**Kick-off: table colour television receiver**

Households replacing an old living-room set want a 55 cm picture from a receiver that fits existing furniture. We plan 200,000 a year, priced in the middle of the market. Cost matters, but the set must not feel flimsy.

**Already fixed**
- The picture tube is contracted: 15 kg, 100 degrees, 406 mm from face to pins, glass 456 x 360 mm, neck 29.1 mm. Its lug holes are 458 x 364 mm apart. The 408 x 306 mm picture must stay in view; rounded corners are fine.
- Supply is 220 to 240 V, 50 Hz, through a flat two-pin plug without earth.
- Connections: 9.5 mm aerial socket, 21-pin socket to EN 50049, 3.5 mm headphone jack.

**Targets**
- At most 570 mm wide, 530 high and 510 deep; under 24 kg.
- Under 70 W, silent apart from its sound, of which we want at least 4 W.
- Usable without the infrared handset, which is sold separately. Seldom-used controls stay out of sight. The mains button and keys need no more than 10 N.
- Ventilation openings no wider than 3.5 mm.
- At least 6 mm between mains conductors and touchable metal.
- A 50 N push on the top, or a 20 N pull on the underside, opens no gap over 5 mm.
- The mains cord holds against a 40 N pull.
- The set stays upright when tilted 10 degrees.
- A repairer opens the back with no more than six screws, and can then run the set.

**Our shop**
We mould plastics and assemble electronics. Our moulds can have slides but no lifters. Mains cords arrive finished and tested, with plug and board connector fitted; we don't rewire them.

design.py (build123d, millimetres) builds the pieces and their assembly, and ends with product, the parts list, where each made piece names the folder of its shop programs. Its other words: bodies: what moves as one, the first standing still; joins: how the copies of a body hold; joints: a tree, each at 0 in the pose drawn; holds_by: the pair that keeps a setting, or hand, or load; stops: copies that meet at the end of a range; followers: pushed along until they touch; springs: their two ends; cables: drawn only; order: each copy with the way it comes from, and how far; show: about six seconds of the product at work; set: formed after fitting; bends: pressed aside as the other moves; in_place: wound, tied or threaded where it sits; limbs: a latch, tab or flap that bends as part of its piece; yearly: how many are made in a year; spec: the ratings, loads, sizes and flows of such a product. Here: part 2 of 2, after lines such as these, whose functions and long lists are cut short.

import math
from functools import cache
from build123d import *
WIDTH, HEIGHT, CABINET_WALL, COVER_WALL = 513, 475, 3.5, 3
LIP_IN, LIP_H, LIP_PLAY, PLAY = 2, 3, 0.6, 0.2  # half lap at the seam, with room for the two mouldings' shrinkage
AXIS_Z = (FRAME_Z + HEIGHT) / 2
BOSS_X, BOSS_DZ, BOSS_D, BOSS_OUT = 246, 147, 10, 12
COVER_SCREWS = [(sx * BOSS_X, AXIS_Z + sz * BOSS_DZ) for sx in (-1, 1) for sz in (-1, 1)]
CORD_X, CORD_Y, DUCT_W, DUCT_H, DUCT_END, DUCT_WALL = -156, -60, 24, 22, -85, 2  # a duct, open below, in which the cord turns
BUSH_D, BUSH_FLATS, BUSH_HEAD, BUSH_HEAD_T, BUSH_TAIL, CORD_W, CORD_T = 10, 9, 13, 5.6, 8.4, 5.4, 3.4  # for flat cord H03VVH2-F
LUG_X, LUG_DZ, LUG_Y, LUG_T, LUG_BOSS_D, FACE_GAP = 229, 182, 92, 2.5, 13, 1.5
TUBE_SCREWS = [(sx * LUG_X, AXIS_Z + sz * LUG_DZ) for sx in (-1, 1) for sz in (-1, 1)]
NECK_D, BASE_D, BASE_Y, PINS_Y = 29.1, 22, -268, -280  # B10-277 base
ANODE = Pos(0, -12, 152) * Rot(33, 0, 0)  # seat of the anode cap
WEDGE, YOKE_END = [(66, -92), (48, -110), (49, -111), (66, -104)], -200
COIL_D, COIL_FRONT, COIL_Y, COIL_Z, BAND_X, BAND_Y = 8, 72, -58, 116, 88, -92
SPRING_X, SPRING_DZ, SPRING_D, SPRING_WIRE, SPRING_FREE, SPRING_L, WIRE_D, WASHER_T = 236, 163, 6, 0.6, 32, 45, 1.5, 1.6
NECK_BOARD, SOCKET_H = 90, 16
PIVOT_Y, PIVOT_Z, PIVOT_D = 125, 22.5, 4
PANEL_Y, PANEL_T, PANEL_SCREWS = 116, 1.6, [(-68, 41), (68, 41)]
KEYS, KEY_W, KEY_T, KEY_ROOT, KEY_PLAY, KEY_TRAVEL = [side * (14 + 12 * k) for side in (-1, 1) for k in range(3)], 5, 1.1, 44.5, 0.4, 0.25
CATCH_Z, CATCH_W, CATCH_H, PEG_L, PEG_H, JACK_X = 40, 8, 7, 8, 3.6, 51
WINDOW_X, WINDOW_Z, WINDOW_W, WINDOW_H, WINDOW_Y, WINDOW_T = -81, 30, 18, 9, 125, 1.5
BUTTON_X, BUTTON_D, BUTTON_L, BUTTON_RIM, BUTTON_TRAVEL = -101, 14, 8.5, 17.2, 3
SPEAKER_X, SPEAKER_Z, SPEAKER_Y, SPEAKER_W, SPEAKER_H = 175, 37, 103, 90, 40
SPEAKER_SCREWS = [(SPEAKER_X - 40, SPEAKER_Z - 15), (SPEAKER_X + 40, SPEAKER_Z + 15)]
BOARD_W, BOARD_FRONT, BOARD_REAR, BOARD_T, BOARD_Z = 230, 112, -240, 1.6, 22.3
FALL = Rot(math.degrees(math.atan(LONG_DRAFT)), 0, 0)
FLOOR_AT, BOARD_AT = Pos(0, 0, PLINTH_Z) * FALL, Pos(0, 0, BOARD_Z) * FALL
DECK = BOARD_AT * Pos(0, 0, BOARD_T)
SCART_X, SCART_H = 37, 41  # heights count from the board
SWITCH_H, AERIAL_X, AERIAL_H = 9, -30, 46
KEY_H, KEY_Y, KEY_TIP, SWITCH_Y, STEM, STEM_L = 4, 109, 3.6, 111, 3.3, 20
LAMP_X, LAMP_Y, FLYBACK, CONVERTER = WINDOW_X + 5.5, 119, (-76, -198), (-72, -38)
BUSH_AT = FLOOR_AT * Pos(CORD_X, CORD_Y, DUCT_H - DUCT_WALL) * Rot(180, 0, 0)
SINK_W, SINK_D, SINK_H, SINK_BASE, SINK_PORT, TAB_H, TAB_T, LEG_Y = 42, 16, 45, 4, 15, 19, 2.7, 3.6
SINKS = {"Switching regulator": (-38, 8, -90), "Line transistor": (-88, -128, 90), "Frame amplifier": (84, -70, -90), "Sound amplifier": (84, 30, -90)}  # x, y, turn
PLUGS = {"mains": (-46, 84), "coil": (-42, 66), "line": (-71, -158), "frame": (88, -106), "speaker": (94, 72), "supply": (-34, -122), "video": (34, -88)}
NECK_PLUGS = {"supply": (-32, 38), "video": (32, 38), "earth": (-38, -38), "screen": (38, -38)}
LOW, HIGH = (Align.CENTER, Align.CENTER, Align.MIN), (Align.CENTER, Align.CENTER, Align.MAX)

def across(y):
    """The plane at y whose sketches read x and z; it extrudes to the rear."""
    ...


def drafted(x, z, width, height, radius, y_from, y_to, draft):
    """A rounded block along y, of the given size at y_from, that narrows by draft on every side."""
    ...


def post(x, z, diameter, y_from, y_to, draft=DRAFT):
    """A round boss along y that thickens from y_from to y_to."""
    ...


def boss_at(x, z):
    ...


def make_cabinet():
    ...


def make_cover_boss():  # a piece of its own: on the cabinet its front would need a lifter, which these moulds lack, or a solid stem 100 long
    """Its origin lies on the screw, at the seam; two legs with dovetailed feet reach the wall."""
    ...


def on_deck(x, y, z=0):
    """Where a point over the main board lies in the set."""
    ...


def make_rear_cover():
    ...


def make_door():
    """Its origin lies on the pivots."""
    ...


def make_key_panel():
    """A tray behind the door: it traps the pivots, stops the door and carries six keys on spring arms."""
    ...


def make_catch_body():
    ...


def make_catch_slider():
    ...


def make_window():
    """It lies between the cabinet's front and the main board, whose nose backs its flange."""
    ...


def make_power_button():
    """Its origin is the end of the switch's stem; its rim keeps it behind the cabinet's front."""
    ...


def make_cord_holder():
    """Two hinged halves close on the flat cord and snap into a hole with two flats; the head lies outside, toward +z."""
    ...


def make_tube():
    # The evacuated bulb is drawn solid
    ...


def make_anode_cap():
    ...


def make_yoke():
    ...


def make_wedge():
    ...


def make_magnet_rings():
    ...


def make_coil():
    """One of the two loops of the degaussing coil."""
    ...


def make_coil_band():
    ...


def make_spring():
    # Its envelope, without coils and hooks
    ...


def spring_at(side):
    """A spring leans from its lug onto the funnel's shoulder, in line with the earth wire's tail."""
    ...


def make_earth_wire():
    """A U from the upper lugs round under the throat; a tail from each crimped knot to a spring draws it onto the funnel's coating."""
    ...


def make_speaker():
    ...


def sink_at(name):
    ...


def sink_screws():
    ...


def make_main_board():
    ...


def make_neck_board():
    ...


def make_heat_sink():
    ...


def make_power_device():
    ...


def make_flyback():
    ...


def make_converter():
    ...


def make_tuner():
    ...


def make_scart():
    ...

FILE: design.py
def make_jack():
    with BuildPart() as jack:
        Box(10, 14, 2 * KEY_H, align=(Align.CENTER, Align.MAX, Align.MIN))
        add(post(0, KEY_H, 6, 0, PANEL_Y - BOARD_FRONT + 0.5, 0))
        add(post(0, KEY_H, 3.6, -10, PANEL_Y - BOARD_FRONT + 0.5, 0), mode=Mode.SUBTRACT)  # 3.5 mm plug, IEC 60603-11
    return jack.part

def make_mains_switch():
    with BuildPart() as switch:
        Box(14, 26, 2 * SWITCH_H, align=(Align.CENTER, Align.MAX, Align.MIN))
        add(drafted(0, SWITCH_H, STEM + PLAY, STEM + PLAY, 0.1, 0, -12, 0), mode=Mode.SUBTRACT)
    return switch.part


def make_switch_stem():
    with BuildPart() as stem:
        with BuildSketch(across(STEM_L)), Locations((0, SWITCH_H)):
            Rectangle(STEM, STEM)
        extrude(amount=STEM_L + 12 - BUTTON_TRAVEL)
    return stem.part


def make_key_switch():
    with BuildPart() as switch:
        Box(7.4, 4, 7.5, align=LOW)
        add(post(0, KEY_H, 3.6, 2, -KEY_TRAVEL, 0), mode=Mode.SUBTRACT)
    return switch.part


def make_key_plunger():
    return post(0, KEY_H, 3.5, 0, KEY_TIP, 0)


def make_lamp():
    with BuildPart() as lamp:
        Box(4.6, 6, 7.5, align=LOW)
        add(post(0, 5, 3, 3, 7, 0))
        fillet(lamp.edges().sort_by(Axis.Y)[-1], 1.4)
    return lamp.part


def make_tube_socket():
    with BuildPart() as socket:
        Cylinder(18, SOCKET_H, align=LOW)
        with Locations((0, -24)):
            Box(16, 18, SOCKET_H, align=LOW)  # focus well
        with Locations((0, 0, SOCKET_H)):
            Hole(BASE_D / 2 - 0.02, BASE_Y - PINS_Y)
    return socket.part


def make_plug():
    """Flat two-pin plug, CEE 7/16."""
    with BuildPart() as plug:
        add(drafted(0, 0, 35.3, 13.7, 5, 0, 20, 0))
        for y, width, height in ((20, 35.3, 13.7), (34, 17, 10), (52, 8, 6)):
            with BuildSketch(across(y)):
                RectangleRounded(width, height, height * 0.365)
        loft(ruled=True)
        for side in (-1, 1):
            add(post(side * 9.3, 0, 4, 0, -19, 0))
    return plug.part


def make_washer():
    with BuildPart() as washer:
        Cylinder(9, WASHER_T, align=LOW)
        Hole(3.2)
    return washer.part


def make_screw(d, length):
    """A tapping screw with a cross-recessed pan head."""
    with BuildPart() as screw:
        Cylinder(0.95 * d, 0.8 * d, align=LOW)
        fillet(screw.edges().sort_by(Axis.Z)[-1], 0.45 * d)
        Cylinder(d / 2, length - 0.8 * d, align=HIGH)
        with Locations((0, 0, -length)):
            Cone(0.1 * d, d / 2, 0.8 * d, align=LOW)
        with BuildSketch(Plane.XY.offset(0.8 * d)):
            Rectangle(d, 0.22 * d)
            Rectangle(0.22 * d, d)
        extrude(amount=-0.5 * d, mode=Mode.SUBTRACT)
    return screw.part


TUBE_AT, FROM_REAR = Pos(0, 0, AXIS_Z), Rot(90, 0, 0)
NECK_AT = TUBE_AT * Pos(0, BASE_Y - SOCKET_H - BOARD_T) * Rot(-90, 0, 0)
SWITCH_AT, PLUG_AT = DECK * Pos(BUTTON_X, SWITCH_Y), Pos(232, -112, 6.85)

if __name__ == "__main__":
    small_screw, cover_screw, tube_screw, washer = make_screw(3, 12), make_screw(4, 16), make_screw(6, 25), make_washer()
    boss, wedge, coil, band, spring = make_cover_boss(), make_wedge(), make_coil(), make_coil_band(), make_spring()
    sink, device, key_switch, key_plunger = make_heat_sink(), make_power_device(), make_key_switch(), make_key_plunger()
    assembly = Compound(children=[
        Location() * make_cabinet(),  # Cabinet-1
        *[boss_at(x, z) * boss for x, z in COVER_SCREWS],  # Cover boss
        Location() * make_rear_cover(),  # Rear cover-1
        *[Pos(x, -BOSS_OUT - COVER_WALL, z) * FROM_REAR * cover_screw for x, z in COVER_SCREWS],  # Cover screw
        Pos(0, PIVOT_Y, PIVOT_Z) * make_door(),  # Door-1
        Pos(0, PANEL_Y) * make_key_panel(),  # Key panel-1
        *[Pos(x, PANEL_Y - PANEL_T, z) * FROM_REAR * small_screw for x, z in PANEL_SCREWS],  # Panel screw
        Pos(0, PANEL_Y, CATCH_Z) * make_catch_body(),  # Catch body-1
        Pos(0, PANEL_Y, CATCH_Z) * make_catch_slider(),  # Catch slider-1
        Pos(WINDOW_X, WINDOW_Y, WINDOW_Z) * make_window(),  # Sensor window-1
        Pos(SPEAKER_X, SPEAKER_Y, SPEAKER_Z) * make_speaker(),  # Speaker-1
        *[Pos(x, SPEAKER_Y - 1.5, z) * FROM_REAR * small_screw for x, z in SPEAKER_SCREWS],  # Speaker screw
        TUBE_AT * make_tube(),
        *[Pos(x, LUG_Y - LUG_T, z) * FROM_REAR * washer for x, z in TUBE_SCREWS],  # Tube washer
        *[Pos(x, LUG_Y - LUG_T - WASHER_T, z) * FROM_REAR * tube_screw for x, z in TUBE_SCREWS],  # Tube screw
        *[TUBE_AT * spring_at(side) * spring for side in (-1, 1)],  # Earth spring
        TUBE_AT * make_earth_wire(),  # Earth wire-1
        *[TUBE_AT * Rot(0, turn, 0) * coil for turn in (0, 180)],  # Degaussing coil
        *[TUBE_AT * Pos(side * BAND_X, 0) * band for side in (-1, 1)],  # Coil band
        *[TUBE_AT * Rot(0, 120 * k - 98, 0) * wedge for k in range(3)],  # Yoke wedge

        TUBE_AT * make_yoke(),  # Deflection yoke-1
        TUBE_AT * Pos(0, YOKE_END - 4) * make_magnet_rings(),  # Magnet rings-1
        TUBE_AT * ANODE * make_anode_cap(),  # Anode cap-1
        NECK_AT * make_neck_board(),  # Neck board-1
        NECK_AT * Pos(0, 0, BOARD_T) * make_tube_socket(),  # Tube socket-1
        BOARD_AT * make_main_board(),  # Main board-1
        *[DECK * sink_at(name) * sink for name in SINKS],  # Heat sink
        *[BOARD_AT * Pos(at) * Rot(180, 0, 0) * small_screw for at in sink_screws()],  # Sink screw
        DECK * sink_at("Switching regulator") * device,  # Switching regulator-1
        DECK * sink_at("Line transistor") * device,  # Line transistor-1
        DECK * sink_at("Frame amplifier") * device,  # Frame amplifier-1
        DECK * sink_at("Sound amplifier") * device,  # Sound amplifier-1
        *[DECK * sink_at(name) * Pos(0, -TAB_T, TAB_H) * FROM_REAR * small_screw for name in SINKS],  # Device screw
        DECK * Pos(*FLYBACK) * make_flyback(),  # Flyback transformer-1
        DECK * Pos(*CONVERTER) * make_converter(),  # Converter transformer-1
        DECK * Pos(AERIAL_X, BOARD_REAR + 1) * make_tuner(),  # Tuner-1
        DECK * Pos(SCART_X, BOARD_REAR + 1) * make_scart(),  # AV socket-1
        DECK * Pos(JACK_X, BOARD_FRONT) * make_jack(),  # Headphone jack-1
        DECK * Pos(LAMP_X, LAMP_Y) * make_lamp(),  # Standby lamp-1
        *[DECK * Pos(x, KEY_Y) * key_switch for x in KEYS],  # Key switch
        *[DECK * Pos(x, KEY_Y) * key_plunger for x in KEYS],  # Key plunger
        SWITCH_AT * make_mains_switch(),  # Mains switch-1
        SWITCH_AT * make_switch_stem(),  # Switch stem-1
        SWITCH_AT * Pos(0, STEM_L, SWITCH_H) * make_power_button(),  # Power button-1
        BUSH_AT * make_cord_holder(),  # Cord holder-1
        PLUG_AT * make_plug(),  # Mains plug-1
    ])


def made(folder, material, finish, **more):
    return {"folder": folder, "material": material, "finish": finish, **more}


def bought(name, material, finish, grams, **more):
    return {"bought": name, "material": material, "finish": finish, "grams": grams, **more}


def copies(name, count):
    return [f"{name}-{k + 1}" for k in range(count)]


def put(names, way=(0, -1, 0), travel=400):
    return {"put": [names] if isinstance(names, str) else names, "from": way, "travel": travel}


def lead(d, colour, *points):
    """A cable through points; it leaves each of them toward the next."""
    spots = [Vector(p) for p in points]
    ways = [(b - a).normalized() for a, b in zip([spots[0], *spots], [*spots[1:], spots[-1]])]
    return {"d": d, "finish": f"{colour} plastic", "through": [["set", p, way] for p, way in zip(spots, ways)]}


def on_tube(x, y, z):
    return Vector(x, y, AXIS_Z + z)


def main_plug(name):
    return on_deck(*PLUGS[name]), on_deck(*PLUGS[name], 30)


def neck_plug(name):
    return [(NECK_AT * Pos(*NECK_PLUGS[name], BOARD_T + z)).position for z in (22, 0)]


CASE = "#2c2d30 plastic"
ALONG_BOARD, OVER_BOARD = on_deck(0, -1) - on_deck(0, 0), on_deck(0, 0, 1) - on_deck(0, 0)
SOLDERED = ["Flyback transformer-1", "Converter transformer-1", "Tuner-1", "AV socket-1", "Headphone jack-1", "Standby lamp-1"]
DEVICES = [f"{name}-1" for name in SINKS]
KEY_SWING = math.degrees((KEY_PLAY + KEY_TRAVEL) / (KEY_ROOT - on_deck(0, KEY_Y, KEY_H).Z))
DOOR_PUSH, DOOR_OPEN = -6.5, 92.4
CATCH = "push-push door catch 8 x 7 with grab jaws"
MAINS_SWITCH = "latching mains push switch for boards, two poles, 250 V 4 A, 6 N"
KEY_SWITCH = "tactile switch 7.4 x 7.5, right angle, 1.6 N"

product = {
    "name": "Colour television receiver",
    "yearly": 200000,
    "pieces": {
        "Cabinet": made("cabinet", "HIPS", CASE),
        "Rear cover": made("rear_cover", "HIPS", CASE),
        "Cover boss": made("cover_boss", "HIPS", CASE),
        "Door": made("door", "ABS", CASE),
        "Key panel": made("key_panel", "ABS V0", CASE),
        "Power button": made("power_button", "ABS V0", CASE),
        "Sensor window": made("sensor_window", "PC", "clear"),
        "Coil band": made("coil_band", "PP V0", "white plastic", flexible=True),
        "Yoke wedge": made("yoke_wedge", "rubber EPDM", "black rubber"),
        "Earth spring": made("earth_spring", "stainless steel 304", "stainless steel"),
        "Heat sink": made("heat_sink", "aluminium 6063-T6", "aluminium"),
        "Main board": made("main_board", "FR4", "green plastic"),
        "Neck board": made("neck_board", "FR4", "green plastic"),
        "Picture tube": bought("colour picture tube 55 cm, 100 degrees, base B10-277, with band and lugs", "glass", "#49524f plastic", 15000),
        "Deflection yoke": bought("deflection yoke for a 29.1 neck, self-converging and free of pincushion, with screw clamp", "copper", "copper", 750),
        "Magnet rings": bought("purity and convergence magnet rings for a 29.1 neck, with screw clamp", "pa6", "grey plastic", 30),
        "Degaussing coil": bought("degaussing coil loop 10 ohm, enamelled wire taped and sleeved in PVC, reinforced insulation 3 kV", "copper", "black plastic", 220),
        "Earth wire": bought("tinned copper braid 1.5 mm, with two crimped tails and four eyes", "copper", "tinned", 9, flexible=True),
        "Anode cap": bought("anode cap 30 kV with hook and lead", "silicone", "dark red rubber", 25),
        "Tube socket": bought("picture tube socket B10-277 with spark gaps", "pbt", "white plastic", 15),
        "Speaker": bought("oblong loudspeaker 90 x 40, 4 ohm, 6 W, shielded magnet", "steel", "zinc steel", 130),
        "Flyback transformer": bought("flyback transformer 26 kV with focus and screen controls", "pbt", "black plastic", 380),
        "Converter transformer": bought("switch-mode transformer EER35, 75 W, reinforced insulation", "ferrite", "yellow plastic", 110),
        "Tuner": bought("television tuner, I2C, IF 38.9 MHz, with 75 ohm aerial socket", "steel", "tinned", 55),
        "AV socket": bought("21-pin socket EN 50049, right angle, raised, with flange and braces", "pbt", "black plastic", 22),
        "Headphone jack": bought("audio jack socket for boards 3.5 mm, switched", "pa6", "black plastic", 2),
        "Standby lamp": bought("LED 3 mm red in a right-angle holder", "pc", "red plastic", 0.4),
        "Switching regulator": bought("off-line switching regulator 700 V, TO-220", "epoxy", "black plastic", 2),
        "Line transistor": bought("line output transistor 1500 V, TO-220F", "epoxy", "black plastic", 2),
        "Frame amplifier": bought("frame deflection amplifier 24 V, TO-220 with 7 legs", "epoxy", "black plastic", 2),
        "Sound amplifier": bought("audio amplifier 18 V 5 W, TO-220 with 5 legs", "epoxy", "black plastic", 2),
        "Mains switch": bought(MAINS_SWITCH, "pbt", "grey plastic", 9),
        "Switch stem": bought(MAINS_SWITCH, "pom", "white plastic", 0.5),
        "Key switch": bought(KEY_SWITCH, "pa6", "black plastic", 0.4),
        "Key plunger": bought(KEY_SWITCH, "pom", "grey plastic", 0.05),
        "Catch body": bought(CATCH, "pom", "black plastic", 1),
        "Catch slider": bought(CATCH, "pom", "black plastic", 0.3, flexible=True),
        "Cord holder": bought("strain relief bushing, hole 10 x 9, flat cord 5.4 x 3.4", "pa6", "black plastic", 1),
        "Mains plug": bought("mains cord 2 m with moulded plug CEE 7/16, 2.5 A 250 V", "pvc", "black plastic", 88),
        "Tube washer": bought("large or penny washer ISO7093 M6, 18 x 1.6, zinc steel", "steel", "zinc steel", 2.8),
        "Tube screw": {"bought": "TAPPING 6x25"},
        "Cover screw": {"bought": "TAPPING 4x16"},
        **{f"{name} screw": {"bought": "TAPPING 3x12"} for name in ("Panel", "Speaker", "Sink", "Device")},
    },
    "bodies": {"set": ["Cabinet-1"], "door": ["Door-1"], "catch": ["Catch slider-1"], "button": ["Power button-1", "Switch stem-1"],
               **{f"plunger {k}": [f"Key plunger-{k}"] for k in range(1, 7)}},
    "joins": [
        *[[boss, "Cabinet-1", "glue"] for boss in copies("Cover boss", 4)],  # solvent cement, in the dovetail and against its stop
        ["Sensor window-1", "Cabinet-1", "press"], ["Power button-1", "Switch stem-1", "press"],  # light fits; both pieces are also captive
        ["Catch body-1", "Key panel-1", "snap"], ["Anode cap-1", "Picture tube-1", "snap"], ["Cord holder-1", "Cabinet-1", "snap"],
        ["Deflection yoke-1", "Picture tube-1", "clamp"], ["Magnet rings-1", "Picture tube-1", "clamp"],  # each by its own band and screw, drawn as one with it
        ["Tube socket-1", "Picture tube-1", "press"],  # its spring contacts grip the tube's pins
        ["Tube socket-1", "Neck board-1", "solder"],
        *[[wedge, "Picture tube-1", "glue"] for wedge in copies("Yoke wedge", 3)],
        *[[loop, "Picture tube-1", "tie"] for loop in ["Earth wire-1", *copies("Degaussing coil", 2)]],  # hooked to the lugs and the band, and drawn onto the funnel by springs and coil bands
        *[[band, loop, "snap"] for band in copies("Coil band", 2) for loop in copies("Degaussing coil", 2)],
        *[[part, "Main board-1", "solder"] for part in [*SOLDERED, *DEVICES, "Mains switch-1", *copies("Key switch", 6)]],
    ],
    "joints": [
        {"name": "power", "type": "slide", "on": "set", "moves": "button", "at": on_deck(BUTTON_X, SWITCH_Y, SWITCH_H), "axis": ALONG_BOARD, "range": [0, BUTTON_TRAVEL]},  # the switch latches halfway and springs back
        {"name": "door", "type": "hinge", "on": "set", "moves": "door", "at": [0, PIVOT_Y, PIVOT_Z], "axis": [-1, 0, 0], "range": [DOOR_PUSH, DOOR_OPEN], "holds_by": ["Door-1", "Catch slider-1"]},  # shut at 0, pushed in to free the catch
        {"name": "catch", "type": "slide", "on": "set", "moves": "catch", "at": [0, PANEL_Y, CATCH_Z], "axis": [0, 1, 0], "range": [-2, 2.5], "holds_by": ["Catch body-1", "Catch slider-1"]},  # latched at 0 by its own cam
        *[{"name": f"switch {k}", "type": "slide", "on": "set", "moves": f"plunger {k}", "at": on_deck(x, KEY_Y, KEY_H), "axis": ALONG_BOARD, "range": [0, KEY_TRAVEL]} for k, x in enumerate(KEYS, 1)],
    ],
    "limbs": [{"name": f"key {k}", "of": "Key panel-1", "box": [[x - KEY_W / 2 - 0.5, -4, on_deck(x, KEY_Y, KEY_H).Z - 3.7], [x + KEY_W / 2 + 0.5, 2, KEY_ROOT]],
               "at": [x, PANEL_Y - KEY_T / 2, KEY_ROOT], "axis": [-1, 0, 0], "range": [0, KEY_SWING]} for k, x in enumerate(KEYS, 1)],
    "stops": [{"joint": "door", "at": DOOR_OPEN, "between": ["Door-1", "Cabinet-1"]}, {"joint": "door", "at": DOOR_PUSH, "between": ["Door-1", "Key panel-1"]}],
    "followers": [{"joint": "catch", "between": ["Catch slider-1", "Door-1"], "toward": 1},
                  *[{"joint": f"switch {k}", "between": [f"Key plunger-{k}", f"key {k}"], "toward": -1} for k in range(1, 7)]],
    "springs": [{"copy": f"Earth spring-{k}", "from": ["set", (TUBE_AT * spring_at(side)).position],
                 "to": ["set", (TUBE_AT * spring_at(side) * Pos(0, 0, SPRING_L)).position]} for k, side in ((1, -1), (2, 1))],
    "bends": [["Catch slider-1", "Door-1"]],
    "cables": [  # a lead of several cores is drawn as one, without its plug
        lead(4.6, "black", (PLUG_AT * Pos(0, 52)).position, (226, -40, 4), (190, -45, 2.4), (0, -125, 2.4), (CORD_X + 12, CORD_Y - 30, 2.4), (CORD_X, CORD_Y - 5, 9),
             *[(BUSH_AT * Pos(0, 0, z)).position for z in (BUSH_HEAD_T + 4, BUSH_HEAD_T, -BUSH_TAIL, -BUSH_TAIL - 4)],
             (CORD_X, CORD_Y + 20, 54), (CORD_X + 6, 40, 50), (-105, 66, 60), (-62, 80, 62), *main_plug("mains")[::-1]),  # 2 m of flat twin cord, drawn round and short
        lead(4, "red", on_deck(FLYBACK[0] - 10, FLYBACK[1] - 8, 84), (-95, -200, 170), (-110, -150, 310), (-30, -80, 392), (TUBE_AT * ANODE * Pos(0, -30, 8)).position),
        lead(3, "red", on_deck(FLYBACK[0] + 10, FLYBACK[1] - 26, 84), (-66, -228, 170), (-60, -250, 300), on_tube(0, -255, 36), on_tube(0, BASE_Y, 26)),
        lead(2, "orange", on_deck(FLYBACK[0] + 17, FLYBACK[1] - 22, 60), (-40, -226, 110), (50, -250, 220), *neck_plug("screen")),
        lead(3, "blue", *main_plug("line"), (-60, -175, 220), (-50, -170, 305), on_tube(-22, -165, 46)),
        lead(3, "yellow", *main_plug("frame"), (66, -170, 210), (50, -170, 305), on_tube(22, -165, 46)),
        lead(3, "black", *main_plug("coil"), (-60, 56, 72), (-105, 25, 76), (-120, -25, 92), (-116, -56, 125), on_tube(-108, COIL_Y, -COIL_Z - COIL_D / 2)),  # plugged while the board is drawn back
        lead(3, "black", on_tube(-115, COIL_Y - 2, -COIL_Z), on_tube(-140, -72, 0), on_tube(-115, COIL_Y - 2, COIL_Z)),
        lead(2.5, "white", *main_plug("speaker"), (115, 68, 62), (135, 45, 52), (140, 0, 36), (156, -16, 30), (170, 6, 30), (152, 55, 38), (SPEAKER_X - 25, SPEAKER_Y - 20, SPEAKER_Z + 5)),  # likewise; its slack lies beside the rail
        lead(4, "grey", *main_plug("supply"), (-34, -215, 170), *neck_plug("supply")),
        lead(4, "grey", *main_plug("video"), (24, -200, 160), *neck_plug("video")),
        lead(2, "black", on_tube(-SPRING_X, LUG_Y - LUG_T, SPRING_DZ), on_tube(-225, 10, 125), on_tube(-130, -120, 70), *neck_plug("earth")),
    ],
    "order": [
        {"put": ["Cabinet-1"]}, put(copies("Cover boss", 4), travel=30), put("Cord holder-1", -OVER_BOARD, 50),
        put(["Sensor window-1", "Door-1"]),
        {"group": "keys", "steps": [{"put": ["Key panel-1"]}, put(["Catch body-1", "Catch slider-1"], (0, 1, 0), 40)]},
        put("@keys"), put(copies("Panel screw", 2)),
        put("Speaker-1"), put(copies("Speaker screw", 2)),
        put("Picture tube-1"), put(copies("Tube washer", 4)), put(copies("Tube screw", 4)),
        put(copies("Earth spring", 2)),
        {"put": ["Earth wire-1", *copies("Degaussing coil", 2)], "in_place": "tied"},
        put(copies("Coil band", 2)), put(copies("Yoke wedge", 3)), put("Deflection yoke-1"), put("Magnet rings-1"),  # the wedges are pushed home once the yoke is set
        {"group": "chassis", "steps": [
            {"put": ["Main board-1"]},
            {"group": "coolers", "steps": [{"put": copies("Heat sink", 4)}, put(DEVICES, OVER_BOARD, 60),
                                           *[put(f"Device screw-{k}", (FALL * sink_at(name) * Pos(0, -1)).position - (FALL * sink_at(name)).position, 20) for k, name in enumerate(SINKS, 1)]]},
            put("@coolers", OVER_BOARD, 100), put(copies("Sink screw", 8), -OVER_BOARD, 30),
            put(SOLDERED, OVER_BOARD, 100),
            *[put([f"Key switch-{k}", f"Key plunger-{k}"], OVER_BOARD, 100) for k in range(1, 7)],
            put(["Mains switch-1", "Switch stem-1"], OVER_BOARD, 100), put("Power button-1", -ALONG_BOARD, 30)]},
        put("@chassis", ALONG_BOARD, 450),
        {"group": "neck", "steps": [{"put": ["Neck board-1"]}, put("Tube socket-1", (0, 1, 0), 30)]},
        put("@neck", travel=40),
        {"put": ["Anode cap-1"], "path": [(ANODE * Pos(0, 0, 10)).position - ANODE.position, (0, -350, 0)]},
        put("Rear cover-1"), put(copies("Cover screw", 4)),
        put("Mains plug-1", (1, 0, 0), 100),  # its finished cord is laid in through the slot, gripped by the holder and plugged to the board before that is slid home
    ],
    "show": [
        {"move": {"power": BUTTON_TRAVEL}, "seconds": 0.5}, {"move": {"power": BUTTON_TRAVEL / 2}, "seconds": 0.3}, {"light": True, "seconds": 1},
        {"move": {"door": DOOR_PUSH}, "seconds": 0.4}, {"move": {"door": DOOR_OPEN}, "seconds": 1.2},
        {"move": {"key 3": KEY_SWING}, "seconds": 0.4}, {"move": {"key 3": 0}, "seconds": 0.3}, {"move": {"key 5": KEY_SWING}, "seconds": 0.4}, {"move": {"key 5": 0}, "seconds": 0.3},
        {"move": {"door": DOOR_PUSH}, "seconds": 1.2}, {"move": {"door": 0}, "seconds": 0.3},
    ],
    "spec": {"size": [WIDTH, 475, HEIGHT], "grams": 21000, "volts": 230, "watts": 58},
}
